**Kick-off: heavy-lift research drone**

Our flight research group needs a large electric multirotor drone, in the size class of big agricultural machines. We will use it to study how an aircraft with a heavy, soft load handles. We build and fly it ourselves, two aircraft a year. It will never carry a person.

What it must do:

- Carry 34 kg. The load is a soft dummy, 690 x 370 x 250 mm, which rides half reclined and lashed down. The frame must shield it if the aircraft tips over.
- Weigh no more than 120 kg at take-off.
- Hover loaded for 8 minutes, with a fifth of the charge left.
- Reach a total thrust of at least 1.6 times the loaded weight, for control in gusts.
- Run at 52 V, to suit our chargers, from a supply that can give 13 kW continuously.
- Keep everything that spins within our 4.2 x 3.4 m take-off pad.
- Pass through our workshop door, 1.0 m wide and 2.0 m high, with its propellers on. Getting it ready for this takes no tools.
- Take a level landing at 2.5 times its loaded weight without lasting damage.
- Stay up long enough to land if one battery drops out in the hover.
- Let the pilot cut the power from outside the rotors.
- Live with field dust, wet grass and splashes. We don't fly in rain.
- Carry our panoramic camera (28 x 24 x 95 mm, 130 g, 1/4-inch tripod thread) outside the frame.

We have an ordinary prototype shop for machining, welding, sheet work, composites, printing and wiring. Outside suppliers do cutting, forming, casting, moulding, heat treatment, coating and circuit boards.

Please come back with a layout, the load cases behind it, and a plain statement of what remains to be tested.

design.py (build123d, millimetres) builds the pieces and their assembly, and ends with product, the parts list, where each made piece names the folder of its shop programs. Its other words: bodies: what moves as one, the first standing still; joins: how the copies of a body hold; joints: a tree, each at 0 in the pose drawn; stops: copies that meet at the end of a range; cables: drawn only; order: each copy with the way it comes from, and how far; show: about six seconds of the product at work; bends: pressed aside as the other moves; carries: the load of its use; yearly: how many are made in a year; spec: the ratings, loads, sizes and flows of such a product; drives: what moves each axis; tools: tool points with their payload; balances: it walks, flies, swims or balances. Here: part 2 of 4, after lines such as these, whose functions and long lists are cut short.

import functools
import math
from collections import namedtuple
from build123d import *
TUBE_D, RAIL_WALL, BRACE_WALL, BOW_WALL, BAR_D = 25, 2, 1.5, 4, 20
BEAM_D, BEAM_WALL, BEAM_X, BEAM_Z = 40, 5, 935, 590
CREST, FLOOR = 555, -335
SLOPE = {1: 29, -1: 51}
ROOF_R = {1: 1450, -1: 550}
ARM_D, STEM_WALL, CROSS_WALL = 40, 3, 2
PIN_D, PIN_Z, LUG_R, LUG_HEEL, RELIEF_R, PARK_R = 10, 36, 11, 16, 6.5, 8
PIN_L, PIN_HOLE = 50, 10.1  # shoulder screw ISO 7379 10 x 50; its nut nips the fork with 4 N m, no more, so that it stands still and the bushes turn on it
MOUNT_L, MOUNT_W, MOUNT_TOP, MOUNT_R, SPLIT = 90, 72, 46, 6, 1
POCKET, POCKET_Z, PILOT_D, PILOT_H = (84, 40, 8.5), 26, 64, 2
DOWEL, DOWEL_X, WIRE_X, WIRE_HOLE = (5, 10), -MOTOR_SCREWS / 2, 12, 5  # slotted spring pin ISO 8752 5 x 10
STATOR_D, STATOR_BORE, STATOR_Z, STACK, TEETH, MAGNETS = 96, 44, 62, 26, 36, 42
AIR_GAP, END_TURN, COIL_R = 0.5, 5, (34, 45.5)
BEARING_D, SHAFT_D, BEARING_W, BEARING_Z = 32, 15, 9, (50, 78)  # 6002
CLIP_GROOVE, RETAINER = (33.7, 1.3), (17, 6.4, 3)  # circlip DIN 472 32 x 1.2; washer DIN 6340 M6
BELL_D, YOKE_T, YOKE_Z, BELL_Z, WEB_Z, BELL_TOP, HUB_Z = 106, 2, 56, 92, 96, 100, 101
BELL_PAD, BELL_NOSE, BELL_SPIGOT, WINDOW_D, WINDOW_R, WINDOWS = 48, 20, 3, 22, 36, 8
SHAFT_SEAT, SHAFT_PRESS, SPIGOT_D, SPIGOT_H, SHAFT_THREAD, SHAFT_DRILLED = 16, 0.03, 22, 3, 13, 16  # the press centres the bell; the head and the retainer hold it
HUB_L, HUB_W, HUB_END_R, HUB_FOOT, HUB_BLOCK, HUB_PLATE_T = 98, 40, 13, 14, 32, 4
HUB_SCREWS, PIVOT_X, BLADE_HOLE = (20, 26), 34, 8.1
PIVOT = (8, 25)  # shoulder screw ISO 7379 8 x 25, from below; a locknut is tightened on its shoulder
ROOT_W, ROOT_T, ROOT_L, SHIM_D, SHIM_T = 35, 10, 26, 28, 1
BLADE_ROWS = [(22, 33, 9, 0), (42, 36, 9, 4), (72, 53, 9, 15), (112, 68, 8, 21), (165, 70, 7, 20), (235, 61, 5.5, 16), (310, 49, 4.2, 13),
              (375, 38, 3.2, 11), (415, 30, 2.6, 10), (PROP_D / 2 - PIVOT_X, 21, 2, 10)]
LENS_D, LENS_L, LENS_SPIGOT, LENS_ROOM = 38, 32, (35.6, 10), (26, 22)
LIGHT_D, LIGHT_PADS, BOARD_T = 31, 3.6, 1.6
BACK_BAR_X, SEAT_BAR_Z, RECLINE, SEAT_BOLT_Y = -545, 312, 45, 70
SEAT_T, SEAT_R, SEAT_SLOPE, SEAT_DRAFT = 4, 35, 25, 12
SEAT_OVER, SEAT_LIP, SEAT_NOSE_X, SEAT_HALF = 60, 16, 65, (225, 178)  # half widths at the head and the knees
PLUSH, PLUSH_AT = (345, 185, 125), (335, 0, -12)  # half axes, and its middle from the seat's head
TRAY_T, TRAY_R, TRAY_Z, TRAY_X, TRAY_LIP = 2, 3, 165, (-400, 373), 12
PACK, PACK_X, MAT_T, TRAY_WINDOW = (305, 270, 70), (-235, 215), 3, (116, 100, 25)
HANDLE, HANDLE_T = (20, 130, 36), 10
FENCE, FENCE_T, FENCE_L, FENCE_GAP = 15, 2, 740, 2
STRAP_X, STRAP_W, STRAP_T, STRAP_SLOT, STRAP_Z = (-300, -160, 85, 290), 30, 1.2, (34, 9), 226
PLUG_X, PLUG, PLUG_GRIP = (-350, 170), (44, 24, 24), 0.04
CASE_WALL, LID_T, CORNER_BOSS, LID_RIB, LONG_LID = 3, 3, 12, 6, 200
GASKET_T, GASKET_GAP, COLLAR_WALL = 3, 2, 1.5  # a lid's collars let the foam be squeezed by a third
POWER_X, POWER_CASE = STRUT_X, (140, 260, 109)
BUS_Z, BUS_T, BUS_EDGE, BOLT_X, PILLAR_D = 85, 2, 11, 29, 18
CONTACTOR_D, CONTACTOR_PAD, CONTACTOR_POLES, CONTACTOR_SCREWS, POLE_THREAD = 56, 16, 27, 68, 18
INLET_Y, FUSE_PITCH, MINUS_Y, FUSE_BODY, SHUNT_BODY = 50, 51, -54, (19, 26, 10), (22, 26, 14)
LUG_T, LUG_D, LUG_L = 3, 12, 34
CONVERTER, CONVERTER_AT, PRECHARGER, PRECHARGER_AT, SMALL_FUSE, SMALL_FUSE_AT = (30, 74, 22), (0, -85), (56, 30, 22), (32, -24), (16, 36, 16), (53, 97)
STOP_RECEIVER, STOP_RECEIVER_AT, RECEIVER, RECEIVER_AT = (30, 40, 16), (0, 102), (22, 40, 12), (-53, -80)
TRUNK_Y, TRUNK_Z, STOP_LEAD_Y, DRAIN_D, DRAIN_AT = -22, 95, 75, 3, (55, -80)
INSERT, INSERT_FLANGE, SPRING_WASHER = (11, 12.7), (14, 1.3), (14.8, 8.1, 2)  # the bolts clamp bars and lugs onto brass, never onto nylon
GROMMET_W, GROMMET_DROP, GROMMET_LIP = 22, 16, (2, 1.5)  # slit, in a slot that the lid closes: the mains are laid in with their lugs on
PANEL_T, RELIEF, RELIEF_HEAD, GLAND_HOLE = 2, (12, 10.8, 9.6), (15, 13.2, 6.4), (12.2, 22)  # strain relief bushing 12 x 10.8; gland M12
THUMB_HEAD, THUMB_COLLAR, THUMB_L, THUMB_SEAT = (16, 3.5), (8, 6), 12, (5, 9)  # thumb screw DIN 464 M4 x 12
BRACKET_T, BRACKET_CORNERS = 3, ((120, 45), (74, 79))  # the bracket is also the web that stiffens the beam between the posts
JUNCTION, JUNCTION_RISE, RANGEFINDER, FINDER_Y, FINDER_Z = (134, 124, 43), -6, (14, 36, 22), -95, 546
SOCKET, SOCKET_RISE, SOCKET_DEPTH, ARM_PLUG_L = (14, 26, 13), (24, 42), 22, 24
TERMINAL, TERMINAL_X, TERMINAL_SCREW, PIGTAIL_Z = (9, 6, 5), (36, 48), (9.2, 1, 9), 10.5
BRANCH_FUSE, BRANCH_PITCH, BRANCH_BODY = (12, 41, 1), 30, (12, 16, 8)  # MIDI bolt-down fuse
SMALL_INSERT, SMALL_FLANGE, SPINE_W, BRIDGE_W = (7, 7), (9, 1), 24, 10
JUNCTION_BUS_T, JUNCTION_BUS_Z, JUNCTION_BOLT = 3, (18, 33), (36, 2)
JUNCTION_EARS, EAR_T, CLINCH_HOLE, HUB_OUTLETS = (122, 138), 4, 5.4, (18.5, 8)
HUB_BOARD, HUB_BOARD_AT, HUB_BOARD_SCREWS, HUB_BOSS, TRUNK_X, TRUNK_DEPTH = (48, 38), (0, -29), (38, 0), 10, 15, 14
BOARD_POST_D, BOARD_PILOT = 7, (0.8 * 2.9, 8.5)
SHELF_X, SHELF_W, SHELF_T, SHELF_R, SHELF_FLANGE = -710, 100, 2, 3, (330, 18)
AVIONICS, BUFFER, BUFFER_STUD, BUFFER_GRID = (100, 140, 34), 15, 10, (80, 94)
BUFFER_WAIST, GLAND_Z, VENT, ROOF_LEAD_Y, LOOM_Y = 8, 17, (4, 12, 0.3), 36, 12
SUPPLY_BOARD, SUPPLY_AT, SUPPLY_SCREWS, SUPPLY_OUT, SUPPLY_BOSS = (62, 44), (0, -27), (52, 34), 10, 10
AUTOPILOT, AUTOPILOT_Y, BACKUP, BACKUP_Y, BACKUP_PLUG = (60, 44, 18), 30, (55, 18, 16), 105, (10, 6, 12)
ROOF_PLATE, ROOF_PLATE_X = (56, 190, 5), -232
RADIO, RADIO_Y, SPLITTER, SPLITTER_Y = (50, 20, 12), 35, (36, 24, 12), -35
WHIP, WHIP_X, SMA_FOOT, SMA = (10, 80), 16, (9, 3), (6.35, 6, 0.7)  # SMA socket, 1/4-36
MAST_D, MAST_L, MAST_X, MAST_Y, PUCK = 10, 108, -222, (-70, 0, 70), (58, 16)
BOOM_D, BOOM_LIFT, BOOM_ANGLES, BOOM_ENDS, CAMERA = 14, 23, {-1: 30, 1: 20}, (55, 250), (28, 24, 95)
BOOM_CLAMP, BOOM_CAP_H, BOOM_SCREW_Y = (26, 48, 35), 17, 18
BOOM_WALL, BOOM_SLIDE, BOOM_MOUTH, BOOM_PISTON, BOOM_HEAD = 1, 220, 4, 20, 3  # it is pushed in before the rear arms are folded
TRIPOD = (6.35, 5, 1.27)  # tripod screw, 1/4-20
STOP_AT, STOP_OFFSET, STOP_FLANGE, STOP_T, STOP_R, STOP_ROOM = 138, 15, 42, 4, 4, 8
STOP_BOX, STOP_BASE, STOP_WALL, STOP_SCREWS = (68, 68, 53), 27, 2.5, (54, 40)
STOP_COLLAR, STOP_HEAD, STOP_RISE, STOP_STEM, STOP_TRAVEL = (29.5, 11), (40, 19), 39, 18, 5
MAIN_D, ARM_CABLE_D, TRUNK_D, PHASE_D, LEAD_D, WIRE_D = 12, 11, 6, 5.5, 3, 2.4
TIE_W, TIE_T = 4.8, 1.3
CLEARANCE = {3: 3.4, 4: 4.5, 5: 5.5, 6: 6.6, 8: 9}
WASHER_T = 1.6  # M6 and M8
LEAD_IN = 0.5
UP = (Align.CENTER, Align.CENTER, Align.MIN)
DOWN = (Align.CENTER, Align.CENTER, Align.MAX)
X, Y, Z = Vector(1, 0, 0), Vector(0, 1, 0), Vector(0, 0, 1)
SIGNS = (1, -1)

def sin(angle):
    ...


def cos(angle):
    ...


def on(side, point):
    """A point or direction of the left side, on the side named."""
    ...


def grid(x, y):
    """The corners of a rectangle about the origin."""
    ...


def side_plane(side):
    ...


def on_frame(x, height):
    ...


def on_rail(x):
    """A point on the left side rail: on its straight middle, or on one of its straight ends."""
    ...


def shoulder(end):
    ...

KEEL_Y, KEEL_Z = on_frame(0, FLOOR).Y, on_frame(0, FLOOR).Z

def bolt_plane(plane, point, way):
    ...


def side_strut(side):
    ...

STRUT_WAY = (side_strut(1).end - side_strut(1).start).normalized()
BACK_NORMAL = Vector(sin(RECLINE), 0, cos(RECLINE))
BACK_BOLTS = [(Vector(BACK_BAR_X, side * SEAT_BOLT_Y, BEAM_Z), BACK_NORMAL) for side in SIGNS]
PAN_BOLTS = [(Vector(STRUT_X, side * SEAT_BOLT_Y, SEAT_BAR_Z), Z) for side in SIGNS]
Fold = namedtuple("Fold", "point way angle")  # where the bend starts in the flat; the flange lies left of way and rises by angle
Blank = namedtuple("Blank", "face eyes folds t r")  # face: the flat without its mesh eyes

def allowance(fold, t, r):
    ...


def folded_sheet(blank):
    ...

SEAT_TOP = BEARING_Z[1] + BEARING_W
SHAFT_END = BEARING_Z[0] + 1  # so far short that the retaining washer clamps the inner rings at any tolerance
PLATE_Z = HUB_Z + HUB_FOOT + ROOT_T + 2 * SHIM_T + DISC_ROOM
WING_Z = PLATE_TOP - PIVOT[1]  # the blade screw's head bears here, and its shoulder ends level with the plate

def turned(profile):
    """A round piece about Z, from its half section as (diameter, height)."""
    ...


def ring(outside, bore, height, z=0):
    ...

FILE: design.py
def make_stator_winding():
    with BuildPart() as winding:
        for z in (STATOR_Z - END_TURN, STATOR_Z + STACK):
            add(ring(2 * COIL_R[1], 2 * COIL_R[0], END_TURN, z))
        with BuildSketch(Plane.XY.offset(STATOR_Z)):
            with PolarLocations(0, TEETH):
                Polygon((COIL_R[0] + 0.3, -1.1), (COIL_R[1] - 0.3, -2), (COIL_R[1] - 0.3, 2), (COIL_R[0] + 0.3, 1.1), align=None)
        extrude(amount=STACK)
    return winding.part


def make_magnet_ring():
    with BuildPart() as rotor:
        add(ring(BELL_D, BELL_D - 2 * YOKE_T, BELL_Z - YOKE_Z, YOKE_Z))
        with BuildSketch(Plane.XY.offset(STATOR_Z)):
            with PolarLocations(STATOR_D / 2 + AIR_GAP, MAGNETS):
                Rectangle(3, 6, align=(Align.MIN, Align.CENTER))
        extrude(amount=STACK)
    return rotor.part


BELL_SPIGOT_D, BELL_RIM_D = BELL_D - 2 * YOKE_T - 0.05, BELL_D - 10
BELL_FACE = [(BELL_PAD - 2 * LEAD_IN, HUB_Z), (BELL_PAD, HUB_Z - LEAD_IN), (BELL_PAD, BELL_TOP), (BELL_D - 4, BELL_TOP), (BELL_D, BELL_TOP - 2)]
BELL_BACK = [(BELL_NOSE, SEAT_TOP), (BELL_NOSE, BELL_Z - BELL_SPIGOT), (BELL_SPIGOT_D - 2 * LEAD_IN, BELL_Z - BELL_SPIGOT), (BELL_SPIGOT_D, BELL_Z - BELL_SPIGOT + LEAD_IN),
             (BELL_SPIGOT_D, BELL_Z), (BELL_D, BELL_Z)]
WINDOW_SPOTS = [(WINDOW_R * cos((k + 0.5) * 360 / WINDOWS), WINDOW_R * sin((k + 0.5) * 360 / WINDOWS)) for k in range(WINDOWS)]


def make_bell():
    with BuildPart() as bell:
        add(turned(BELL_BACK + BELL_FACE[::-1] + [(SHAFT_SEAT + 2 * LEAD_IN, HUB_Z), (SHAFT_SEAT, HUB_Z - LEAD_IN), (SHAFT_SEAT, SEAT_TOP)]))
        add(ring(BELL_RIM_D, BELL_NOSE, BELL_Z - SEAT_TOP, SEAT_TOP), mode=Mode.SUBTRACT)
        add(ring(BELL_RIM_D, BELL_PAD, WEB_Z - BELL_Z, BELL_Z), mode=Mode.SUBTRACT)
        with Locations(*WINDOW_SPOTS):
            Hole(WINDOW_D / 2)
        with Locations(*grid(*HUB_SCREWS)):
            Hole(4 / 2)  # M4
    return bell.part


SHAFT_PROFILE = [(SHAFT_D - 2 * LEAD_IN, SHAFT_END), (SHAFT_D, SHAFT_END + LEAD_IN), (SHAFT_D, SEAT_TOP + 0.5), (SHAFT_SEAT + SHAFT_PRESS, SEAT_TOP + 2),
                 (SHAFT_SEAT + SHAFT_PRESS, HUB_Z), (SPIGOT_D - 0.05, HUB_Z), (SPIGOT_D - 0.05, HUB_Z + SPIGOT_H - LEAD_IN), (SPIGOT_D - 0.05 - 2 * LEAD_IN, HUB_Z + SPIGOT_H)]


def make_motor_shaft():
    with BuildPart() as shaft:
        add(turned([(0, SHAFT_END), *SHAFT_PROFILE, (0, HUB_Z + SPIGOT_H)]))
        with Locations((0, 0, SHAFT_END)):
            Cylinder(6 / 2, SHAFT_THREAD, align=UP, mode=Mode.SUBTRACT)  # M6
            Cylinder(5 / 2, SHAFT_DRILLED, align=UP, mode=Mode.SUBTRACT)
    return shaft.part


def hub_outline():
    with BuildSketch() as outline:
        Polygon(*[(x * a, y * b) for a, b in ((1, 1), (-1, 1), (-1, -1), (1, -1))
                  for x, y in [(HUB_L / 2, HUB_END_R + 2), (HUB_BLOCK / 2 + 4, HUB_W / 2)][::a * b]], align=None)
        fillet(outline.vertices().filter_by(lambda v: abs(v.X) > PIVOT_X), HUB_END_R)
    return outline.sketch


def make_blade_hub():
    with BuildPart() as hub:
        with BuildSketch(Plane.XY.offset(HUB_Z)):
            add(hub_outline())
        extrude(amount=HUB_FOOT)
        with Locations((0, 0, HUB_Z)):  # the block that stops the blades at either side
            Box(HUB_BLOCK, HUB_W, PLATE_Z - HUB_Z, align=UP)
        with Locations(*[(way * (BELL_PAD + HUB_L) / 2, 0, HUB_Z) for way in SIGNS]):  # room for the blade screws' heads
            Box(HUB_L, HUB_W, WING_Z - HUB_Z, align=UP, mode=Mode.SUBTRACT)
        with Locations((0, 0, PLATE_Z)):
            Hole(SPIGOT_D / 2)
            chamfer(hub.faces().sort_by(Axis.Z)[0].inner_wires()[0].edges(), LEAD_IN)
            with Locations(*grid(*HUB_SCREWS)):
                Hole(CLEARANCE[4] / 2)
        with Locations(*[(way * PIVOT_X, 0, HUB_Z + HUB_FOOT) for way in SIGNS]):
            Hole(BLADE_HOLE / 2)
    return hub.part


def make_hub_plate():
    with BuildPart() as plate:
        with BuildSketch():
            add(hub_outline())
            with Locations(*grid(*HUB_SCREWS)):
                Circle(CLEARANCE[4] / 2, mode=Mode.SUBTRACT)
            with Locations(*[(way * PIVOT_X, 0) for way in SIGNS]):
                Circle(BLADE_HOLE / 2, mode=Mode.SUBTRACT)
        extrude(amount=HUB_PLATE_T)
    return plate.part


def aerofoil(x, chord, thick, pitch):
    """A blade's section; it changes from the root's oval to a cambered wing within 70 mm."""
    wing, points = min((x - BLADE_ROWS[0][0]) / 70, 1), []
    for angle in range(0, 360, 30):
        u = cos(angle) * chord / 2
        v = sin(angle) * thick / 2 * (1 + 0.55 * wing * cos(angle)) + 0.035 * wing * chord * sin(angle) ** 2
        points.append((x, u * cos(pitch) - v * sin(pitch), u * sin(pitch) + v * cos(pitch)))
    return Face(Wire([Edge.make_spline(points, periodic=True, parameters=list(range(13)))]))


@functools.cache
def make_anticlockwise_blade():
    with BuildPart() as blade:
        loft([aerofoil(*row) for row in BLADE_ROWS])
        with BuildSketch():
            Circle(ROOT_W / 2)
            Rectangle(ROOT_L, ROOT_W, align=(Align.MIN, Align.CENTER))
            Circle(BLADE_HOLE / 2, mode=Mode.SUBTRACT)
        extrude(amount=ROOT_T / 2, both=True)
    return blade.part


def make_clockwise_blade():
    return mirror(make_anticlockwise_blade(), Plane.XZ)


LIGHT_SEAT = (LIGHT_D + 0.4, BOARD_T + 0.4)


def make_wire_sleeve():
    return ring(WIRE_HOLE, WIRE_HOLE - 1.5, POCKET_Z - ARM_D / 2 + CROSS_WALL + 1, ARM_D / 2 - CROSS_WALL - 1)


def make_light_lens():
    with BuildPart() as lens:
        Cylinder(LENS_D / 2, LENS_L - LENS_D / 2, align=UP)
        with Locations((0, 0, LENS_L - LENS_D / 2)):
            Sphere(LENS_D / 2, arc_size1=0, align=UP)
        Cylinder(LENS_SPIGOT[0] / 2, LENS_SPIGOT[1], align=DOWN)
        chamfer(lens.faces().sort_by(Axis.Z)[0].edges(), LEAD_IN)
        with Locations(Plane.XY.offset(-LENS_SPIGOT[1]).rotated((180, 0, 0))):
            CounterBoreHole(LENS_ROOM[0] / 2, LIGHT_SEAT[0] / 2, LIGHT_SEAT[1], LENS_ROOM[1])
    return lens.part


def make_light_board():
    with BuildPart() as board:
        Cylinder(LIGHT_D / 2, BOARD_T, align=UP)
    return board.part


# ---------------------------------------------------------------- Seat and load

BACK_WAY = Vector(-cos(RECLINE), 0, sin(RECLINE))
BACK_TOUCH = Vector(BACK_BAR_X, 0, BEAM_Z) + BACK_NORMAL * TUBE_D / 2
PAN_Z = SEAT_BAR_Z + TUBE_D / 2
RIM_NORMAL = Vector(sin(SEAT_SLOPE), 0, cos(SEAT_SLOPE))
SEAT_PLANE = Plane(BACK_TOUCH + BACK_WAY * SEAT_OVER + RIM_NORMAL * SEAT_LIP, x_dir=(cos(SEAT_SLOPE), 0, -sin(SEAT_SLOPE)), z_dir=RIM_NORMAL)
SEAT_NOSE = SEAT_PLANE.to_local_coords(Vector(SEAT_NOSE_X, 0, PAN_Z))
SEAT_BOLTS = [(point + way * TUBE_D / 2, way) for point, way in BACK_BOLTS + PAN_BOLTS]


def seat_floors():
    return [bolt_plane(SEAT_PLANE, *SEAT_BOLTS[k]) for k in (0, 2)]


def seat_body(wall, rise=0):
    """The bucket below its rim, or with a wall the room in it; rise carries it on past the rim."""
    taper = (SEAT_HALF[0] - SEAT_HALF[1]) / SEAT_NOSE.X
    walls = [Plane((0, 0, -SEAT_LIP), z_dir=(cos(SEAT_DRAFT), 0, sin(SEAT_DRAFT))), Plane(SEAT_NOSE, z_dir=(-cos(SEAT_DRAFT), 0, sin(SEAT_DRAFT))),
             *[Plane((0, side * SEAT_HALF[0], 0), z_dir=(-taper, -side * cos(SEAT_DRAFT), sin(SEAT_DRAFT))) for side in SIGNS]]
    with BuildPart() as body:
        with Locations((SEAT_NOSE.X / 2, 0, 3 * SEAT_R)):
            Box(2 * SEAT_NOSE.X, 4 * SEAT_HALF[0], SEAT_NOSE.X, align=DOWN)
        for plane in seat_floors() + walls:
            split(bisect_by=plane.offset(wall))
        fillet([edge for edge in body.edges() if edge.center().Z < 3 * SEAT_R - 1], SEAT_R - wall)
        split(bisect_by=Plane.XY.offset(rise), keep=Keep.BOTTOM)
    return body.part


def make_seat():
    with BuildPart() as seat:
        add(seat_body(0))
        add(seat_body(SEAT_T, 5), mode=Mode.SUBTRACT)
        with Locations(*[bolt_plane(SEAT_PLANE, *bolt) for bolt in SEAT_BOLTS]):
            Cylinder(CLEARANCE[6] / 2, 4 * SEAT_T, mode=Mode.SUBTRACT)
    return seat.part


def make_plush_load():
    rows = [(-cos(angle), sin(angle) ** 0.8) for angle in (4, 15, 35, 60, 90, 120, 145, 165, 176)]
    with BuildPart() as plush:
        for along, size in rows:
            with BuildSketch(Plane(Vector(PLUSH_AT) + X * along * PLUSH[0], x_dir=Y, z_dir=X)):
                Ellipse(PLUSH[1] * size, PLUSH[2] * size)
        loft()
        for plane in seat_floors():  # pressed flat on the seat
            split(bisect_by=plane.offset(SEAT_T))
        with Locations(*[bolt_plane(SEAT_PLANE, *bolt) for bolt in SEAT_BOLTS]):
            Cylinder(10, 20, mode=Mode.SUBTRACT)
    return plush.part


def make_lashing_loop():
    with BuildPart() as loop:
        add(ring(TUBE_D + 7, TUBE_D, 20, -10))
    return loop.part


# ---------------------------------------------------------------- Battery tray

TRAY_HALF = KEEL_Y + TUBE_D / 2
TRAY_FLOOR = TRAY_Z + TRAY_T
PACK_TOP = TRAY_FLOOR + MAT_T + PACK[2]
POWER_ORIGIN = Vector(POWER_X, 0, TRAY_FLOOR)
WHIP_SPOTS = (STOP_RECEIVER_AT, RECEIVER_AT)


def case_corners(case):
    return grid(case[0] - CORNER_BOSS, case[1] - CORNER_BOSS)


def case_screws(case):
    """A long lid has two more, in the middle of its long sides."""
    return case_corners(case) + [(way * (case[0] - CORNER_BOSS) / 2, 0) for way in SIGNS if case[1] > LONG_LID]


@functools.cache
def tray_blank():
    half, (rear, front) = TRAY_HALF - TRAY_R, (TRAY_X[0] + TRAY_R, TRAY_X[1] - TRAY_R)
    folds = [Fold(Y * half, X, 90), Fold(Y * -half, -X, 90), Fold(X * front, -Y, 90), Fold(X * rear, Y, 90)]
    flat_of = lambda z: allowance(folds[0], TRAY_T, TRAY_R) + z - TRAY_FLOOR - TRAY_R
    with BuildSketch() as flat:
        with Locations(((rear + front) / 2, 0)):
            RectangleRounded(front - rear - 4 * TRAY_T, 2 * (half + flat_of(KEEL_Z + 0.5)), 6)
            RectangleRounded(front - rear + 2 * flat_of(TRAY_FLOOR + TRAY_LIP), 2 * half - 4 * TRAY_T, 6)
        with Locations(*[(x, side * (half + flat_of(STRAP_Z + STRAP_SLOT[1] / 2))) for x in STRAP_X for side in SIGNS]):
            RectangleRounded(*STRAP_SLOT, 1.5, mode=Mode.SUBTRACT)
        with Locations(*[(POWER_X + x, y) for x, y in case_corners(POWER_CASE)]):
            Circle(CLEARANCE[4] / 2, mode=Mode.SUBTRACT)
        with Locations(*[(POWER_X + x, y) for x, y in (*WHIP_SPOTS, DRAIN_AT)]):
            Circle(WHIP[0] / 2 + 3, mode=Mode.SUBTRACT)
        with Locations(*[(x + dx, y) for x in PACK_X for dx, y in grid(PACK[0] / 2, PACK[1] / 2)]):  # lightening holes
            RectangleRounded(*TRAY_WINDOW, mode=Mode.SUBTRACT)
    return Blank(flat.face(), [], folds, TRAY_T, TRAY_R)


def make_battery_tray():
    return folded_sheet(tray_blank())


def make_pack_fence():
    with BuildPart() as fence:
        with BuildSketch(Plane.YZ):
            Rectangle(FENCE, FENCE_T, align=Align.MIN)
            Rectangle(FENCE_T, FENCE, align=Align.MIN)
        extrude(amount=FENCE_L / 2, both=True)
    return fence.part


def make_battery_mat():
    with BuildPart() as mat:
        with BuildSketch():
            RectangleRounded(PACK[0] - 9, PACK[1] - 10, 10)
        extrude(amount=MAT_T)
    return mat.part


PACK_POLES = (INLET_Y + FUSE_PITCH, MINUS_Y - FUSE_PITCH)  # plus, minus


def battery_pack(pole_x):
    with BuildPart() as pack:
        Box(*PACK, align=UP)
        fillet(pack.edges(), 5)
        with Locations(*[(pole_x, y, PACK[2]) for y in PACK_POLES]):  # keyed sockets
            Cylinder(7, 12, align=UP)
        with BuildSketch(Plane.YZ):  # carrying handle, over its centre of mass
            with Locations((0, PACK[2])):
                RectangleRounded(HANDLE[1], 2 * HANDLE[2], 1.5 * HANDLE_T)
                RectangleRounded(HANDLE[1] - 2 * HANDLE_T, 2 * (HANDLE[2] - HANDLE_T), HANDLE_T / 2, mode=Mode.SUBTRACT)
        extrude(amount=HANDLE[0] / 2, both=True)
    return pack.part


def make_rear_battery_pack():
    return battery_pack(PLUG_X[0] - PACK_X[0])


def make_front_battery_pack():
    return battery_pack(PLUG_X[1] - PACK_X[1])


def make_battery_plug():
    with BuildPart() as plug:
        Cylinder(PLUG[1] / 2, PLUG[2], align=UP)
        fillet(plug.edges().sort_by(Axis.Z)[-1], 3)
        with BuildSketch(Plane.YZ):
            with Locations((0, PLUG[2] / 2)):
                Circle(MAIN_D / 2 + 3)
        extrude(amount=PLUG[0] - PLUG[1] / 2)
        Cylinder(7 - PLUG_GRIP / 2, 12, align=UP, mode=Mode.SUBTRACT)
    return plug.part


def make_battery_strap():
    outer = TRAY_HALF + TRAY_T
    half = [(outer, TRAY_Z), (outer, STRAP_Z + 0.3), (PACK[1] / 2, PACK_TOP)]
    with BuildPart() as strap:
        with BuildSketch(Plane.YZ):
            with BuildLine():
                FilletPolyline(*half, *[(-y, z) for y, z in reversed(half)], radius=[TRAY_R + TRAY_T, 0.5, 5, 5, 0.5, TRAY_R + TRAY_T], close=True)
            inside = make_face()
            offset(amount=STRAP_T)
            add(inside, mode=Mode.SUBTRACT)
        extrude(amount=STRAP_W / 2, both=True)
        with Locations((0, 0, TRAY_Z)):  # cam buckle
            Box(STRAP_W + 6, 40, 12, align=DOWN)
    return strap.part


# ---------------------------------------------------------------- Printed cases with their lids

def case_room(size, play=0):
    with BuildSketch() as room:
        Rectangle(size[0] - 2 * (CASE_WALL + play), size[1] - 2 * (CASE_WALL + play))
        with Locations(*grid(*size[:2])):
            RectangleRounded(2 * (CORNER_BOSS + play), 2 * (CORNER_BOSS + play), CORNER_BOSS / 2, mode=Mode.SUBTRACT)
        if size[1] > LONG_LID:
            with GridLocations(size[0], 0, 2, 1):
                SlotOverall(2 * (CORNER_BOSS + play), CORNER_BOSS + 2 * play, mode=Mode.SUBTRACT)
    return room.sketch


def open_case(size, seat=(0.8 * 2.9, 10)):
    """A tub with a boss for each of its lid's screws; seat: the hole in a boss, for a thread-forming screw or an insert."""
    with BuildPart() as case:
        with BuildSketch():
            RectangleRounded(*size[:2], CORNER_BOSS / 2)
        extrude(amount=size[2])
        with BuildSketch(Plane.XY.offset(CASE_WALL)):
            add(case_room(size))
        extrude(amount=size[2], mode=Mode.SUBTRACT)
        with Locations(*[(x, y, size[2]) for x, y in case_screws(size)]):
            Cylinder(seat[0] / 2, seat[1], align=DOWN, mode=Mode.SUBTRACT)
    return case.part


def case_lid(size, screw_d=3):
    with BuildPart() as lid:
        with BuildSketch():
            RectangleRounded(*size[:2], CORNER_BOSS / 2)
        extrude(amount=LID_T)
        chamfer(lid.faces().sort_by(Axis.Z)[-1].edges(), 1)
        with BuildSketch():  # the lip that keeps the gasket in place
            add(case_room(size, 0.3))
            add(case_room(size, 2.3), mode=Mode.SUBTRACT)
        extrude(amount=-1.5)
        with BuildSketch(Plane.XY.offset(LID_T)):  # ribs keep it flat
            with GridLocations(size[0] / 3, 0, 3, 1):
                Rectangle(LID_T, size[1] - 2 * CORNER_BOSS)
            with GridLocations(0, size[1] / 3, 1, 2):
                Rectangle(size[0] - 2 * CORNER_BOSS, LID_T)
        extrude(amount=LID_RIB)
        with Locations(*case_screws(size)):
            Cylinder(CLEARANCE[screw_d] / 2 + COLLAR_WALL, GASKET_GAP, align=DOWN)
            Hole(CLEARANCE[screw_d] / 2)
    return lid.part


def case_gasket(size, screw_d=3):
    with BuildPart() as gasket:
        with BuildSketch():
            RectangleRounded(*size[:2], CORNER_BOSS / 2)
            add(case_room(size), mode=Mode.SUBTRACT)
            with Locations(*case_screws(size)):
                Circle(CLEARANCE[screw_d] / 2 + COLLAR_WALL + 0.2, mode=Mode.SUBTRACT)
        extrude(amount=GASKET_T)
    return gasket.part


def entry(d, recess, flats=None):
    """What a cable entry takes out of a wall, which it thins to its panel thickness; Z points out from the panel's face."""
    with BuildPart() as cut:
        with BuildSketch():
            Circle(d / 2)
            if flats:
                Rectangle(d, flats, mode=Mode.INTERSECT)
        extrude(amount=-PANEL_T)
        Cylinder(recess / 2, CASE_WALL - PANEL_T, align=UP)
    return cut.part


def on_wall(size, out, along, z):
    """The place of a cable entry in the wall that faces out; along is its X or Y on that wall."""
    middle = out * (size[0 if out.X else 1] / 2 - CASE_WALL + PANEL_T)
    return Plane(middle + (Y if out.X else X) * along + Z * z, x_dir=Z, z_dir=out).location


def grommet_slot(lip=0, t=CASE_WALL):
    """About a cable, from the inside of a wall outward; X points to the rim."""
    with BuildPart() as slot:
        with BuildSketch(Plane.XY.offset(-PANEL_T)):
            Circle(GROMMET_W / 2 + lip)
            Rectangle(GROMMET_DROP, GROMMET_W + 2 * lip, align=(Align.MIN, Align.CENTER))
        extrude(amount=t)
    return slot.part


def make_grommet():
    lip, t = GROMMET_LIP
    with BuildPart() as grommet:
        add(grommet_slot())
        with Locations((0, 0, -t), (0, 0, CASE_WALL)):
            add(grommet_slot(lip, t))
        Hole(MAIN_D / 2)
    return grommet.part


def post(d, height, hole, depth):
    with BuildPart() as boss:
        Cylinder(d / 2, height, align=UP)
        with Locations((0, 0, height)):
            Hole(hole / 2, depth)
    return boss.part


def block(size, r=3):
    """A bought module in a plain case."""
    with BuildPart() as module:
        with BuildSketch():
            RectangleRounded(*size[:2], r)
        extrude(amount=size[2])
    return module.part


# ---------------------------------------------------------------- Power box

OUTLET_Y, CONTACTOR_Y, CONTACTOR_H, BUS_TOP = INLET_Y - CONTACTOR_POLES, INLET_Y - CONTACTOR_POLES / 2, BUS_Z - CONTACTOR_PAD, BUS_Z + BUS_T
PILLARS = [(PACK_POLES[0], BUS_Z), (MINUS_Y, BUS_Z - BUS_T), (PACK_POLES[1], BUS_Z)]  # y and top
LUG_ROWS = (PACK_POLES[0], OUTLET_Y, MINUS_Y, PACK_POLES[1])
POWER_GROMMETS = [on_wall(POWER_CASE, X * end, y, BUS_TOP + LUG_D / 2) for y in LUG_ROWS for end in SIGNS]
POWER_ENTRIES = ((X, TRUNK_Y), (-X, TRUNK_Y), (X, STOP_LEAD_Y))
POWER_GLANDS = [on_wall(POWER_CASE, out, y, TRUNK_Z) for out, y in POWER_ENTRIES]


def pillar(top, d=PILLAR_D, insert=INSERT, flange=INSERT_FLANGE):
    """top: the face of its insert's flange."""
    return post(d, top - flange[1], insert[0], insert[1] + flange[1])


def make_power_case():
    with BuildPart() as case:
        add(open_case(POWER_CASE, THUMB_SEAT))
        with Locations(*case_corners(POWER_CASE)):
            Cylinder(0.8 * 4.2 / 2, 14, align=UP, mode=Mode.SUBTRACT)
        for y, top in PILLARS:
            with Locations(*[(end * BOLT_X, y) for end in SIGNS]):
                add(pillar(top))
        with Locations(*[(end * BOLT_X, CONTACTOR_Y) for end in SIGNS]):
            Cylinder(PILLAR_D / 2, CONTACTOR_PAD, align=UP)
            with GridLocations(0, CONTACTOR_SCREWS, 1, 2):
                add(post(CORNER_BOSS, CONTACTOR_PAD, 0.8 * 4.2, 11))
        with Locations(*WHIP_SPOTS):
            Hole(SMA_FOOT[0] / 2 + 0.2)
        with Locations(DRAIN_AT):
            Hole(DRAIN_D / 2)
        add([place * grommet_slot() for place in POWER_GROMMETS] + [place * entry(*GLAND_HOLE) for place in POWER_GLANDS], mode=Mode.SUBTRACT)
    return case.part


def make_power_lid():
    return case_lid(POWER_CASE, 4)


def make_power_gasket():
    return case_gasket(POWER_CASE, 4)


def busbar(outline, t, bolts, screws=()):
    with BuildPart() as bar:
        with BuildSketch() as flat:
            with BuildLine():
                Polyline(*outline, close=True)
            make_face()
            fillet(flat.vertices(), 2)
            for spots, d in ((bolts, 8), (screws, 5)):
                for spot in spots:
                    with Locations(spot):
                        Circle(CLEARANCE[d] / 2, mode=Mode.SUBTRACT)
        extrude(amount=t)
    return bar.part


def make_link_busbar():
    """Joins the box's two halves: one behind the contactors, one behind the shunts."""
    return busbar(grid(2 * (BOLT_X + BUS_EDGE), 2 * BUS_EDGE), BUS_T, [(end * BOLT_X, 0) for end in SIGNS])


def make_contactor():
    with BuildPart() as contactor:
        with BuildSketch():
            SlotOverall(CONTACTOR_SCREWS + 14, 22, rotation=90)
        extrude(amount=4)
        Cylinder(CONTACTOR_D / 2, CONTACTOR_H - FUSE_BODY[2] / 2, align=UP)
        with GridLocations(0, CONTACTOR_POLES, 1, 2):
            Cylinder(8, CONTACTOR_H, align=UP)
            with Locations((0, 0, CONTACTOR_H)):
                Hole(8 / 2, POLE_THREAD)  # M8
        with GridLocations(0, CONTACTOR_SCREWS, 1, 2):
            Hole(5 / 2)
    return contactor.part


def bolt_down(tabs, body, pitch, hole):
    """A fuse or a shunt, along Y."""
    with BuildPart() as link:
        Box(*tabs, align=UP)
        with Locations((0, 0, tabs[2] / 2)):
            Box(*body)
        with GridLocations(0, pitch, 1, 2):
            Hole(hole / 2)
    return link.part


MEGA_TABS = (16, FUSE_PITCH + 17, BUS_T)  # MEGA bolt-down fuse


def make_fuse():
    return bolt_down(MEGA_TABS, FUSE_BODY, FUSE_PITCH, 8.6)


def make_current_sensor():
    return bolt_down(MEGA_TABS, SHUNT_BODY, FUSE_PITCH, 8.6)


def make_cable_lug():
    with BuildPart() as lug:
        with BuildSketch():
            Circle(8.5)
            Rectangle(16, 11, align=(Align.MIN, Align.CENTER))
        extrude(amount=LUG_T)
        with BuildSketch(Plane.YZ.offset(13)):
            with Locations((0, LUG_D / 2)):
                Circle(LUG_D / 2 - 0.2)
        extrude(amount=LUG_L - 13)
        Hole(8.4 / 2)
    return lug.part

def make_strain_relief():
    hole, flats, tail = RELIEF
    with BuildPart() as bushing:
        add(turned([(0, 0), (hole - 0.2, 0), (hole - 0.2, -PANEL_T - 0.1), (hole + 1, -PANEL_T - 0.1), (hole - 1.8, -tail), (0, -tail)]))
        Box(2 * hole, flats - 0.2, 2 * tail, mode=Mode.INTERSECT)
        with BuildSketch():
            Circle(RELIEF_HEAD[0] / 2)
            Rectangle(*RELIEF_HEAD[:2], mode=Mode.INTERSECT)
        extrude(amount=RELIEF_HEAD[2])
        Hole(TRUNK_D / 2)
    return bushing.part


def make_converter():
    return block(CONVERTER)


def make_precharge_controller():
    return block(PRECHARGER)


def make_small_fuse():
    return block(SMALL_FUSE, 2)


def radio(size, x=0):
    with BuildPart() as module:
        add(block(size))
        with Locations((x, 0, size[2])):
            Cylinder(SMA_FOOT[0] / 2, SMA_FOOT[1], align=UP)
            Cylinder(SMA[0] / 2, SMA_FOOT[1] + SMA[1], align=UP)
    return module.part


def make_stop_receiver():
    return radio(STOP_RECEIVER)


def make_second_receiver():
    return radio(RECEIVER)


def make_whip():
    with BuildPart() as whip:
        Cylinder(WHIP[0] / 2, WHIP[1] / 5, align=UP)
        Cone(0.45 * WHIP[0], 0.3 * WHIP[0], WHIP[1], align=UP)
        fillet(whip.edges().sort_by(Axis.Z)[-1], 2)
        Cylinder(SMA[0] / 2, SMA[1] + 1, align=UP, mode=Mode.SUBTRACT)
    return whip.part


def make_rangefinder():
    with BuildPart() as finder:
        add(block(RANGEFINDER, 2))
        with Locations(*[(0, way * 8) for way in SIGNS]):
            Cylinder(5, 2, align=DOWN)
    return finder.part


# ---------------------------------------------------------------- Junction boxes. X runs along the beam, Y up, Z toward the cabin.

def junction_plane(end):
    return Plane((end * (BEAM_X - BEAM_D / 2 - BRACKET_T), 0, BEAM_Z + JUNCTION_RISE), x_dir=Y * -end, z_dir=X * -end)


SOCKET_SPOTS = [(way, rise) for way in SIGNS for rise in SOCKET_RISE]
SOCKET_TAIL, SPINE_X = JUNCTION[0] / 2 - SOCKET[2], TERMINAL_X[0] - BRANCH_PITCH
TERMINAL_Z = (JUNCTION_BUS_Z[0] + JUNCTION_BUS_T, JUNCTION_BUS_Z[1])  # the fuses lie on the plus terminals, the minus bar on the others
# x and top of each main pillar; the plus lug lies on its bar and the minus lug, turned over, under its own
JUNCTION_POLES = [(JUNCTION_BOLT[0], JUNCTION_BUS_Z[0]), (-JUNCTION_BOLT[0], JUNCTION_BUS_Z[1] - LUG_T)]
FEEDER_Z = TERMINAL_Z[0] + LUG_D / 2
JUNCTION_GROMMETS = [on_wall(JUNCTION, -Y, x, FEEDER_Z) for x, _ in JUNCTION_POLES]  # cables come in from below
JUNCTION_RELIEFS = [on_wall(JUNCTION, -Y, k * TRUNK_X, TRUNK_DEPTH) for k in (-1, 0, 1)]


def make_junction_bracket():
    with BuildPart() as bracket:
        with BuildSketch() as web:
            Polygon(*[(a * x, b * y) for a, b in grid(2, 2) for x, y in BRACKET_CORNERS[::int(a * b)]], align=None)
            fillet(web.vertices(), 10)
            with Locations(*grid(*JUNCTION_EARS)):
                Circle(CLINCH_HOLE / 2, mode=Mode.SUBTRACT)
        extrude(amount=BRACKET_T)
    return bracket.part


def board_posts(at, screws):
    return [(at[0] + x, at[1] + y) for x, y in sorted(set(grid(*screws)))]


def make_junction_case():
    with BuildPart() as case:
        add(open_case(JUNCTION))
        with BuildSketch():  # ears
            with Locations(*[(way * JUNCTION_EARS[0] / 2, 0) for way in SIGNS]):
                SlotCenterToCenter(JUNCTION_EARS[1], CORNER_BOSS, rotation=90)
            Rectangle(JUNCTION[0], JUNCTION[1] - CORNER_BOSS, mode=Mode.SUBTRACT)
            with Locations(*grid(*JUNCTION_EARS)):
                Circle(CLEARANCE[4] / 2, mode=Mode.SUBTRACT)
        extrude(amount=EAR_T)
        for x, z in JUNCTION_POLES:
            with Locations((x, JUNCTION_BOLT[1])):
                add(pillar(z))
        with Locations(*[(way * SPINE_X, rise) for way, rise in SOCKET_SPOTS]):
            add(pillar(JUNCTION_BUS_Z[0], 2 * SPINE_X + 1, SMALL_INSERT, SMALL_FLANGE))
        with Locations(*board_posts(HUB_BOARD_AT, HUB_BOARD_SCREWS)):
            Cylinder(BOARD_POST_D / 2, HUB_BOSS, align=UP)
            with Locations((0, 0, HUB_BOSS)):
                Hole(BOARD_PILOT[0] / 2, BOARD_PILOT[1])
        for place in JUNCTION_RELIEFS:
            add(place * entry(RELIEF[0], RELIEF_HEAD[0] + 2, RELIEF[1]), mode=Mode.SUBTRACT)
        add([place * grommet_slot() for place in JUNCTION_GROMMETS], mode=Mode.SUBTRACT)
        with Locations(*[(way * JUNCTION[0] / 2, rise, SOCKET_DEPTH) for way, rise in SOCKET_SPOTS]):
            Box(2 * SOCKET[2], SOCKET[0] + 0.3, SOCKET[1] + 0.3, mode=Mode.SUBTRACT)
    return case.part


def make_junction_lid():
    return case_lid(JUNCTION)


def make_junction_gasket():
    return case_gasket(JUNCTION)


def make_junction_busbar():
    """Plus: a spine for the four branch fuses, with an arm to the main lug."""
    (x, y), half, top = JUNCTION_BOLT, SPINE_W / 2, SOCKET_RISE[1] + SOCKET[0] / 2
    outline = [(-half, top), (-half, y + BUS_EDGE), (half - 2, y - BUS_EDGE), (x + BUS_EDGE, y - BUS_EDGE), (x + BUS_EDGE, y + BUS_EDGE), (half, y + BUS_EDGE), (half, top)]
    return busbar(outline, JUNCTION_BUS_T, [(x, y)], [(way * SPINE_X, rise) for way, rise in SOCKET_SPOTS])


def make_minus_busbar():
    """Over the sockets' minus terminals, and round the fuses."""
    (x, y), outer, inner = JUNCTION_BOLT, SOCKET_TAIL - 0.5, TERMINAL_X[1] - TERMINAL[2]
    low, top = SOCKET_RISE[0] - SOCKET[0] / 2, JUNCTION[1] / 2 - CASE_WALL - 1
    outline = [(-outer, top), (-outer, y - BUS_EDGE), (BUS_EDGE - x, y - BUS_EDGE), (BUS_EDGE - x, y + BUS_EDGE), (-inner, low), (-inner, top - BRIDGE_W), (inner, top - BRIDGE_W),
               (inner, low), (outer, low), (outer, top)]
    return busbar(outline, JUNCTION_BUS_T, [(-x, y)], [(way * TERMINAL_X[1], rise) for way, rise in SOCKET_SPOTS])


def make_branch_fuse():
    return bolt_down(BRANCH_FUSE, BRANCH_BODY, BRANCH_PITCH, CLEARANCE[5])


TERMINALS = [Vector(0, top - SOCKET_DEPTH, x - JUNCTION[0] / 2) for x, top in zip(TERMINAL_X, TERMINAL_Z)]


def make_arm_socket():
    """Keyed panel socket with two screw terminals and four signal poles; Z points out of the box from its wall."""
    width, t, end = TERMINAL
    with BuildPart() as socket:
        Box(*SOCKET, align=DOWN)
        Box(SOCKET[0] + 3, SOCKET[1] + 6, 2, align=UP)
        for spot in TERMINALS:
            with Locations((0, spot.Y, -SOCKET[2])):
                Box(width, t, end - spot.Z - SOCKET[2], align=(Align.CENTER, Align.MAX, Align.MAX))
            with Locations(Plane(spot, z_dir=Y)):
                Hole(5 / 2, t)  # M5
        with Locations((0, 0, 2)):
            Box(SOCKET[0] - 3, SOCKET[1] - 3, 10, align=DOWN, mode=Mode.SUBTRACT)
    return socket.part


def make_arm_plug():
    with BuildPart() as plug:
        Box(SOCKET[0] + 2, SOCKET[1], ARM_PLUG_L, align=UP)
        chamfer(plug.faces().sort_by(Axis.Z)[-1].edges(), 1.4)
        Box(SOCKET[0] - 3 + PLUG_GRIP, SOCKET[1] - 3, 9, align=DOWN)
    return plug.part


def circuit_board(size, screws):
    with BuildPart() as board:
        with BuildSketch():
            RectangleRounded(*size, 2)
            with Locations(*board_posts((0, 0), screws)):
                Circle(3.2 / 2, mode=Mode.SUBTRACT)
        extrude(amount=BOARD_T)
    return board.part


def make_signal_board():
    return circuit_board(HUB_BOARD, HUB_BOARD_SCREWS)


# ---------------------------------------------------------------- Avionics

SHELF_Z = BEAM_Z + TUBE_D / 2
AVIONICS_ORIGIN = Vector(SHELF_X, 0, SHELF_Z + SHELF_T + BUFFER)
AVIONICS_ENTRIES = ((-Y, SUPPLY_AT[0]), (-X, SUPPLY_AT[1]), (-X, ROOF_LEAD_Y), (-X, LOOM_Y), (X, AUTOPILOT_Y))  # trunk, backup battery, roof cable, rear and front throttle looms
AVIONICS_GLANDS = [on_wall(AVIONICS, out, along, GLAND_Z) for out, along in AVIONICS_ENTRIES]
VENT_PLANE = Plane((AVIONICS[0] / 2, SUPPLY_AT[1], GLAND_Z), z_dir=X)
BACKUP_SOCKET = Plane((-BACKUP[0] / 2, 0, BACKUP[2] / 2), x_dir=Y, z_dir=-X)


def shelf_blank():
    """A channel whose ends lie on the side rails."""
    folds = [Fold(X * end * SHELF_W / 2, Y * -end, -90) for end in SIGNS]
    with BuildSketch() as flat:
        Polygon(*[(x, side * on_rail(SHELF_X + x).Y) for x, side in grid(SHELF_W - 2 * SHELF_T, 2)], align=None)
        fillet(flat.vertices(), 3)
        RectangleRounded(SHELF_W + 2 * (allowance(folds[0], SHELF_T, SHELF_R) + SHELF_FLANGE[1] - SHELF_R - SHELF_T), SHELF_FLANGE[0], 5)
        with Locations(*grid(*BUFFER_GRID)):
            Circle(CLEARANCE[4] / 2, mode=Mode.SUBTRACT)
    return Blank(flat.face(), [], folds, SHELF_T, SHELF_R)


def make_avionics_shelf():
    return folded_sheet(shelf_blank())


def make_rubber_buffer():
    """Four of them carry the case at 17 Hz, well under the rotors' 40 Hz."""
    with BuildPart() as buffer:
        add(turned([(0, 0), (BUFFER, 0), (BUFFER, BUFFER / 5), (BUFFER_WAIST, BUFFER / 2), (BUFFER, BUFFER * 4 / 5), (BUFFER, BUFFER), (0, BUFFER)]))
        with Locations((0, 0, -BUFFER_STUD)):
            Cylinder(4 / 2, BUFFER + 2 * BUFFER_STUD, align=UP)  # M4 studs
    return buffer.part


def make_avionics_case():
    with BuildPart() as case:
        add(open_case(AVIONICS))
        with Locations(*board_posts(SUPPLY_AT, SUPPLY_SCREWS)):
            Cylinder(BOARD_POST_D / 2, SUPPLY_BOSS, align=UP)
            with Locations((0, 0, SUPPLY_BOSS)):
                Hole(BOARD_PILOT[0] / 2, BOARD_PILOT[1])
        with Locations(*grid(*BUFFER_GRID)):
            Hole(CLEARANCE[4] / 2)
        add([place * entry(*GLAND_HOLE) for place in AVIONICS_GLANDS], mode=Mode.SUBTRACT)
        with Locations(VENT_PLANE):  # the barometer breathes through a membrane
            Hole(VENT[0] / 2, CASE_WALL)
    return case.part


def make_avionics_gasket():
    return case_gasket(AVIONICS)


def make_avionics_lid():
    return case_lid(AVIONICS)


def make_vent_membrane():
    with BuildPart() as membrane:
        Cylinder(VENT[1] / 2, VENT[2], align=UP)
    return membrane.part


def make_supply_board():
    return circuit_board(SUPPLY_BOARD, SUPPLY_SCREWS)


def make_flight_controller():
    with BuildPart() as controller:
        add(block(AUTOPILOT, 4))
        with Locations((0, 0, AUTOPILOT[2])):  # the sprung block of its inertial units
            Box(30, 30, 6, align=UP)
    return controller.part


def make_backup_battery():
    with BuildPart() as battery:
        add(block(BACKUP))
        with Locations(BACKUP_SOCKET):
            Box(BACKUP_PLUG[0] - 2, BACKUP_PLUG[1] - 2, 6, align=DOWN, mode=Mode.SUBTRACT)
    return battery.part


def make_backup_plug():
    with BuildPart() as plug:
        Box(*BACKUP_PLUG, align=UP)
        Box(BACKUP_PLUG[0] - 2 + PLUG_GRIP, BACKUP_PLUG[1] - 2, 5, align=DOWN)
    return plug.part


# ---------------------------------------------------------------- Roof

ROOF_Z = on_frame(0, CREST).Z + TUBE_D / 2
ROOF_TOP = ROOF_Z + ROOF_PLATE[2]


def make_antenna_plate():
    with BuildPart() as plate:
        with BuildSketch():
            RectangleRounded(*ROOF_PLATE[:2], 10)
            with Locations(*[(MAST_X - ROOF_PLATE_X, y) for y in MAST_Y]):
                Circle(CLEARANCE[4] / 2, mode=Mode.SUBTRACT)
        extrude(amount=ROOF_PLATE[2])
    return plate.part


def make_radio():
    return radio(RADIO, WHIP_X)


def make_bus_splitter():
    return block(SPLITTER)


MAST_THREAD, MAST_DRILLED = 10, 13


def make_antenna_mast():
    with BuildPart() as mast:
        Cylinder(MAST_D / 2, MAST_L, align=UP)
        chamfer(mast.edges().filter_by(GeomType.CIRCLE), 0.3)
        with Locations(-Plane.XY, Plane.XY.offset(MAST_L)):  # M4
            CounterBoreHole(3.3 / 2, 4 / 2, MAST_THREAD, MAST_DRILLED)
    return mast.part


def make_antenna():
    with BuildPart() as puck:
        Cylinder(PUCK[0] / 2, PUCK[1], align=UP)
        fillet(puck.edges().sort_by(Axis.Z)[-1], 7)
        Cylinder(4 / 2, 8, align=DOWN)  # M4 stud
    return puck.part


def arch_plane(side, angle):
    """On the rear curve of an arch, so many degrees behind the crest: X along the tube, Z out of the roof."""
    centre = shoulder(-1)[0] + ROOF_R[-1] * sin(SLOPE[-1] / 2) / cos(SLOPE[-1] / 2), CREST - ROOF_R[-1]
    point = on_frame(centre[0] - ROOF_R[-1] * sin(angle), centre[1] + ROOF_R[-1] * cos(angle))
    up = side_plane(1).y_dir
    return Plane(on(side, point), x_dir=on(side, X * cos(angle) + up * sin(angle)), z_dir=on(side, up * cos(angle) - X * sin(angle)))


CLAMP_PLANES = {side: arch_plane(side, angle) for side, angle in BOOM_ANGLES.items()}
BOOM_NODES = {side: plane.origin + plane.z_dir * BOOM_LIFT for side, plane in CLAMP_PLANES.items()}
BOOM_WAY = (BOOM_NODES[1] - BOOM_NODES[-1]).normalized()
BOOM_L = round((BOOM_NODES[1] - BOOM_NODES[-1]).length + sum(BOOM_ENDS))
BOOM_TUBE = BOOM_L - BOOM_HEAD - BOOM_SLIDE
BOOM_PLANE = Plane(BOOM_NODES[-1] - BOOM_WAY * BOOM_ENDS[0], x_dir=BOOM_WAY.cross(Z), z_dir=BOOM_WAY)


def boom_clamp(side):
    with BuildPart() as clamp:
        with BuildSketch(Plane.YZ):
            Polygon((-BOOM_CLAMP[1] / 2, SPLIT), (BOOM_CLAMP[1] / 2, SPLIT), (BOOM_CLAMP[1] / 2, TUBE_D / 2 + 1), (TUBE_D / 2, BOOM_CLAMP[2]), (-TUBE_D / 2, BOOM_CLAMP[2]),
                    (-BOOM_CLAMP[1] / 2, TUBE_D / 2 + 1), align=None)
            Circle(TUBE_D / 2, mode=Mode.SUBTRACT)
        extrude(amount=BOOM_CLAMP[0] / 2 + 2, both=True)
        with Locations(bolt_plane(CLAMP_PLANES[side], BOOM_NODES[side], BOOM_WAY)):
            Hole(BOOM_D / 2 + 0.1)
        with Locations(*[(0, way * BOOM_SCREW_Y, SPLIT) for way in SIGNS]):
            Cylinder(5 / 2, 10, align=UP, mode=Mode.SUBTRACT)
    return clamp.part


def make_left_boom_clamp():
    return boom_clamp(1)


def make_right_boom_clamp():
    return boom_clamp(-1)


BOOM_EAR = 8


def make_boom_cap():
    with BuildPart() as cap:
        with BuildSketch(Plane.YZ):
            Circle(BOOM_CAP_H)
            with Locations((0, -SPLIT)):
                Rectangle(BOOM_CLAMP[1], BOOM_EAR, align=(Align.CENTER, Align.MAX))
                Rectangle(BOOM_CLAMP[1], TUBE_D, align=(Align.CENTER, Align.MIN), mode=Mode.SUBTRACT)
            Circle(TUBE_D / 2 + 0.05, mode=Mode.SUBTRACT)
        extrude(amount=BOOM_CLAMP[0] / 4, both=True)
        with Locations(Plane.XY.offset(-BOOM_CAP_H).rotated((180, 0, 0))), Locations(*[(0, way * BOOM_SCREW_Y) for way in SIGNS]):
            CounterBoreHole(CLEARANCE[4] / 2, 7.6 / 2, BOOM_CAP_H - BOOM_EAR - SPLIT)
    return cap.part


def make_camera_boom():
    bore, mouth = BOOM_D - 2 * BOOM_WALL, BOOM_D - 3 * BOOM_WALL + 0.1
    return turned([(0, 0), (BOOM_D, 0), (BOOM_D, BOOM_TUBE), (mouth, BOOM_TUBE), (mouth, BOOM_TUBE - BOOM_MOUTH), (bore, BOOM_TUBE - BOOM_MOUTH), (bore, BOOM_MOUTH), (0, BOOM_MOUTH)])


def make_boom_extension():
    """Drawn out; its twist lock is in the piston."""
    piston, rod, stop = BOOM_D - 2 * BOOM_WALL - 0.1, BOOM_D - 3 * BOOM_WALL, BOOM_TUBE - BOOM_MOUTH
    return turned([(0, stop - BOOM_PISTON), (piston, stop - BOOM_PISTON), (piston, stop), (rod, stop), (rod, BOOM_L - BOOM_HEAD), (BOOM_D, BOOM_L - BOOM_HEAD), (BOOM_D, BOOM_L),
                   (TRIPOD[0], BOOM_L), (TRIPOD[0], BOOM_L + TRIPOD[1]), (0, BOOM_L + TRIPOD[1])])


def make_camera():
    with BuildPart() as camera:
        add(block(CAMERA, 9))
        with Locations(*[(0, way * (CAMERA[1] / 2 - 6), CAMERA[2] - 16) for way in SIGNS]):  # its two lenses
            Sphere(9)
        Cylinder(TRIPOD[0] / 2, TRIPOD[1] + 1, align=UP, mode=Mode.SUBTRACT)
    return camera.part


# ---------------------------------------------------------------- Stop station, on the left strut: Z runs up the strut

STOP_PLANE = Plane(side_strut(1).start + STRUT_WAY * STOP_AT + X * (TUBE_D / 2 + STOP_T + STOP_R), x_dir=X, z_dir=STRUT_WAY)
STOP_MIDDLE = Vector(STOP_BOX[0] / 2 + STOP_ROOM, STOP_OFFSET, STOP_T)
STOP_HOLES = [(STOP_MIDDLE.X + x, STOP_MIDDLE.Y + y) for x, y in grid(*STOP_SCREWS)[::2]]
STOP_ENTRY = Plane((STOP_BOX[0] / 2, 0, STOP_BASE / 2), x_dir=Y, z_dir=X)


def stop_bracket_blank():
    with BuildSketch() as flat:
        with Locations((-STOP_FLANGE, STOP_OFFSET)):
            RectangleRounded(STOP_FLANGE + STOP_ROOM + STOP_BOX[0], STOP_BOX[1], 5, align=(Align.MIN, Align.CENTER))
        with Locations(*STOP_HOLES):
            Circle(CLEARANCE[4] / 2, mode=Mode.SUBTRACT)
    return Blank(flat.face(), [], [Fold(Vector(), Y, -90)], STOP_T, STOP_R)


def make_stop_bracket():
    return folded_sheet(stop_bracket_blank())


def stop_shell():
    with BuildPart() as shell:
        add(block(STOP_BOX, 5))
        fillet(shell.edges().group_by(Axis.Z)[-1], 2)
        with Locations((0, 0, STOP_WALL)):
            add(block([size - 2 * STOP_WALL for size in STOP_BOX]), mode=Mode.SUBTRACT)
    return shell.part


def make_stop_base():
    with BuildPart() as base:
        add(stop_shell())
        split(bisect_by=Plane.XY.offset(STOP_BASE), keep=Keep.BOTTOM)
        with Locations(*grid(*STOP_SCREWS)):
            Hole(CLEARANCE[4] / 2)
        with Locations(STOP_ENTRY):
            Cylinder(12, GLANDS[20].thread, align=DOWN)
            Hole(20 / 2, GLANDS[20].thread)  # M20 x 1.5
    return base.part


def make_stop_lid():
    with BuildPart() as lid:
        add(stop_shell())
        split(bisect_by=Plane.XY.offset(STOP_BASE))
        with Locations((0, 0, STOP_BOX[2])):
            add(post(*STOP_COLLAR, STOP_STEM + 0.3, STOP_COLLAR[1]))
    return lid.part


def make_stop_button():
    with BuildPart() as button:
        with Locations((0, 0, STOP_BOX[2] + STOP_RISE)):
            Cylinder(STOP_HEAD[0] / 2, STOP_HEAD[1], align=DOWN)
            fillet(button.edges().sort_by(Axis.Z)[-1], 9)
            Cylinder(STOP_STEM / 2, STOP_RISE - STOP_TRAVEL, align=DOWN)
    return button.part


# ---------------------------------------------------------------- Cable ties, about Z, with the cables toward +X

def bundle(tube_d, cables):
    """Where cables of these diameters lie side by side on a tube: distance and angle of each."""
    radii = [(tube_d + d) / 2 + 0.2 for d in cables]
    widths = [2 * math.degrees(math.asin((d / 2 + 0.1) / r)) for d, r in zip(cables, radii)]
    return [(r, sum(widths[:k]) + widths[k] / 2 - sum(widths) / 2) for k, r in enumerate(radii)]


def cable_tie(tube_d, cables):
    rounds = [(Vector(), tube_d / 2)] + [(Vector(r * cos(a), r * sin(a)), d / 2 + 0.2) for d, (r, a) in zip(cables, bundle(tube_d, cables))]

    def drawn_round(extra):
        with BuildSketch() as loop:
            corners = []
            for (a, ra), (b, rb) in zip(rounds, rounds[1:] + rounds[:1]):
                normal = (b - a).normalized().rotate(Axis.Z, -math.degrees(math.acos((ra - rb) / (b - a).length)))
                corners += [a + normal * (ra + extra), b + normal * (rb + extra)]
            with BuildLine():
                for k, (centre, r) in enumerate(rounds):
                    Line(corners[2 * k], corners[2 * k + 1])
                    ThreePointArc(corners[2 * k - 1], centre + (corners[2 * k] - corners[2 * k - 1]).cross(Z).normalized() * (r + extra), corners[2 * k])
            make_face()
        return loop.sketch

    with BuildPart() as tie:
        with BuildSketch():
            add(drawn_round(TIE_T))
            with Locations((-tube_d / 2, 0)):  # ratchet head
                Rectangle(5.6, 8, align=(Align.MAX, Align.CENTER))
            add(drawn_round(0), mode=Mode.SUBTRACT)
        extrude(amount=TIE_W / 2, both=True)
    return tie.part


STEM_CABLES, KEEL_CABLES = (ARM_CABLE_D, ARM_CABLE_D), (TRUNK_D, MAIN_D, MAIN_D)


def make_stem_tie():
    return cable_tie(ARM_D, STEM_CABLES)


def make_cross_tie():
    return cable_tie(ARM_D, (ARM_CABLE_D,))


def make_keel_tie():
    return cable_tie(TUBE_D, KEEL_CABLES)


def make_arch_tie():
    return cable_tie(TUBE_D, (TRUNK_D,))


def make_mast_tie():
    return cable_tie(MAST_D, (LEAD_D,))


# ---------------------------------------------------------------- Standard fasteners

Shoulder = namedtuple("Shoulder", "m thread neck head key")
Gland = namedtuple("Gland", "flats height thread")
CAP_HEADS = {4: (7, 3), 5: (8.5, 4), 6: (10, 5)}  # head, key
BUTTON_HEADS = {4: (7.6, 2.2, 2.5), 6: (10.5, 3.3, 4), 8: (14, 4.4, 5)}  # head, height, key
PAN_HEADS = {2.9: (5.5, 2.4), 4.2: (8, 3.1)}
SHOULDERS = {8: Shoulder(6, 11, (4.58, 2.6), (13, 5.5), 4), 10: Shoulder(8, 13, (6.25, 2.8), (16, 7), 5)}  # ISO 7379
NUTS = {4: (7, 3.2), 6: (10, 5.2), 8: (13, 6.8)}
GLANDS = {12: Gland(15, 21, 7), 20: Gland(25, 27, 8)}


def screw(d, length, head, key, key_depth):
    """head: its half section as (diameter, height), from the rim of its bearing face upward."""
    with BuildPart() as piece:
        add(turned([(0, -length), (d - 1, -length), (d, 0.5 - length), (d, 0), *head, (0, head[-1][1])]))
        if key:
            with BuildSketch(Plane.XY.offset(head[-1][1])):
                RegularPolygon(key / 2, 6, major_radius=False)
            extrude(amount=-key_depth, mode=Mode.SUBTRACT)
    return piece.part


def cap_screw(d, length):
    head, key = CAP_HEADS[d]
    return screw(d, length, [(head, 0), (head, 0.9 * d), (0.9 * head, d)], key, 0.55 * d)


def button_screw(d, length):
    head, height, key = BUTTON_HEADS[d]
    return screw(d, length, [(head, 0), (head, 0.15 * height), (0.8 * head, 0.65 * height), (0.48 * head, height)], key, 0.6 * height)


def tapping_screw(d, length):
    head, height = PAN_HEADS[d]
    with BuildPart() as piece:
        add(turned([(0, -length), (0.2 * d, -length), (d, 0.8 * d - length), (d, 0), (head, 0), (head, 0.55 * height), (0.65 * head, height), (0, height)]))
        with Locations((0, 0, height)):
            for angle in (0, 90):
                Box(0.5 * head, 0.12 * head, height, rotation=(0, 0, angle), mode=Mode.SUBTRACT)
    return piece.part


def shoulder_screw(d, length):
    """The shoulder stands on Z = 0."""
    m, thread, neck, (head, height), key = SHOULDERS[d]
    with BuildPart() as piece:
        with Locations((0, 0, length)):
            add(screw(m, length + thread, [(head, 0), (head, 0.9 * height), (0.92 * head, height)], key, 0.6 * height))
        Cylinder(d / 2, length - 2, align=UP)
        Cylinder(0.47 * d, length, align=UP)  # grinding relief under the head
        add(ring(d, neck[0], neck[1], -neck[1]), mode=Mode.SUBTRACT)
    return piece.part


def hexagon(flats, height):
    with BuildPart() as piece:
        with BuildSketch():
            RegularPolygon(flats / 2, 6, major_radius=False)
        extrude(amount=height)
    return piece.part


def hex_bolt(d, length):
    with BuildPart() as piece:
        add(hexagon(NUTS[d][0], 5.3))
        Cylinder(d / 2, length, align=DOWN)
    return piece.part


def nut(d, collar=0):
    with BuildPart() as piece:
        add(hexagon(*NUTS[d]))
        if collar:
            Cylinder(NUTS[d][0] / 2 - 0.3, NUTS[d][1] + collar, align=UP)
        Hole(d / 2)
    return piece.part


def gland(d, cable):
    """Tightened on its cable, with its sealing ring on Z = 0."""
    flats, height, thread = GLANDS[d]
    with BuildPart() as piece:
        Cylinder(0.48 * flats, height, align=UP)
        fillet(piece.edges().sort_by(Axis.Z)[-1], 0.2 * flats)
        with Locations((0, 0, 1), (0, 0, 0.42 * height)):  # body and dome nut
            add(hexagon(flats, 0.22 * height))
        Cylinder(d / 2, thread, align=DOWN)
        Hole(cable / 2)
    return piece.part


def make_gland():
    return gland(12, TRUNK_D)


def make_stop_gland():
    return gland(20, TRUNK_D)


def make_gland_nut():
    with BuildPart() as piece:
        add(hexagon(18, 5))
        Hole(12 / 2)
    return piece.part


def make_motor_screw():
    return cap_screw(5, 65)


def make_retainer_screw():
    return button_screw(6, 12)


def make_retainer_washer():
    return ring(*RETAINER, -RETAINER[2])


def make_hinge_pin():
    return shoulder_screw(PIN_D, PIN_L)


def make_hinge_washer():
    return ring(16, 8.4, WASHER_T)


def make_hinge_nut():
    return nut(8, 2.4)


def make_hub_screw():
    return cap_screw(4, 40)


def make_blade_screw():
    return shoulder_screw(*PIVOT)


def make_blade_washer():
    return ring(SHIM_D, 8.4, SHIM_T)


def make_blade_nut_washer():
    return ring(12, 6.4, WASHER_T)


def make_saddle_screw():
    return cap_screw(5, 20)


def make_terminal_screw():
    """With its captive spring washer, which stands on Z = 0."""
    washer, t, length = TERMINAL_SCREW
    with BuildPart() as piece:
        with Locations((0, 0, t)):
            add(cap_screw(5, length + t))
        Cylinder(washer / 2, t, align=UP)
    return piece.part


def make_thumb_screw():
    (head, t), (collar, height) = THUMB_HEAD, THUMB_COLLAR
    return screw(4, THUMB_L, [(collar, 0), (collar, height), (head, height), (head, height + t)], 0, 0)


def make_socket_bolt():
    return cap_screw(6, 60)


def make_seat_bolt():
    return button_screw(6, 40)


def make_seat_washer():
    return ring(18, 6.4, WASHER_T)
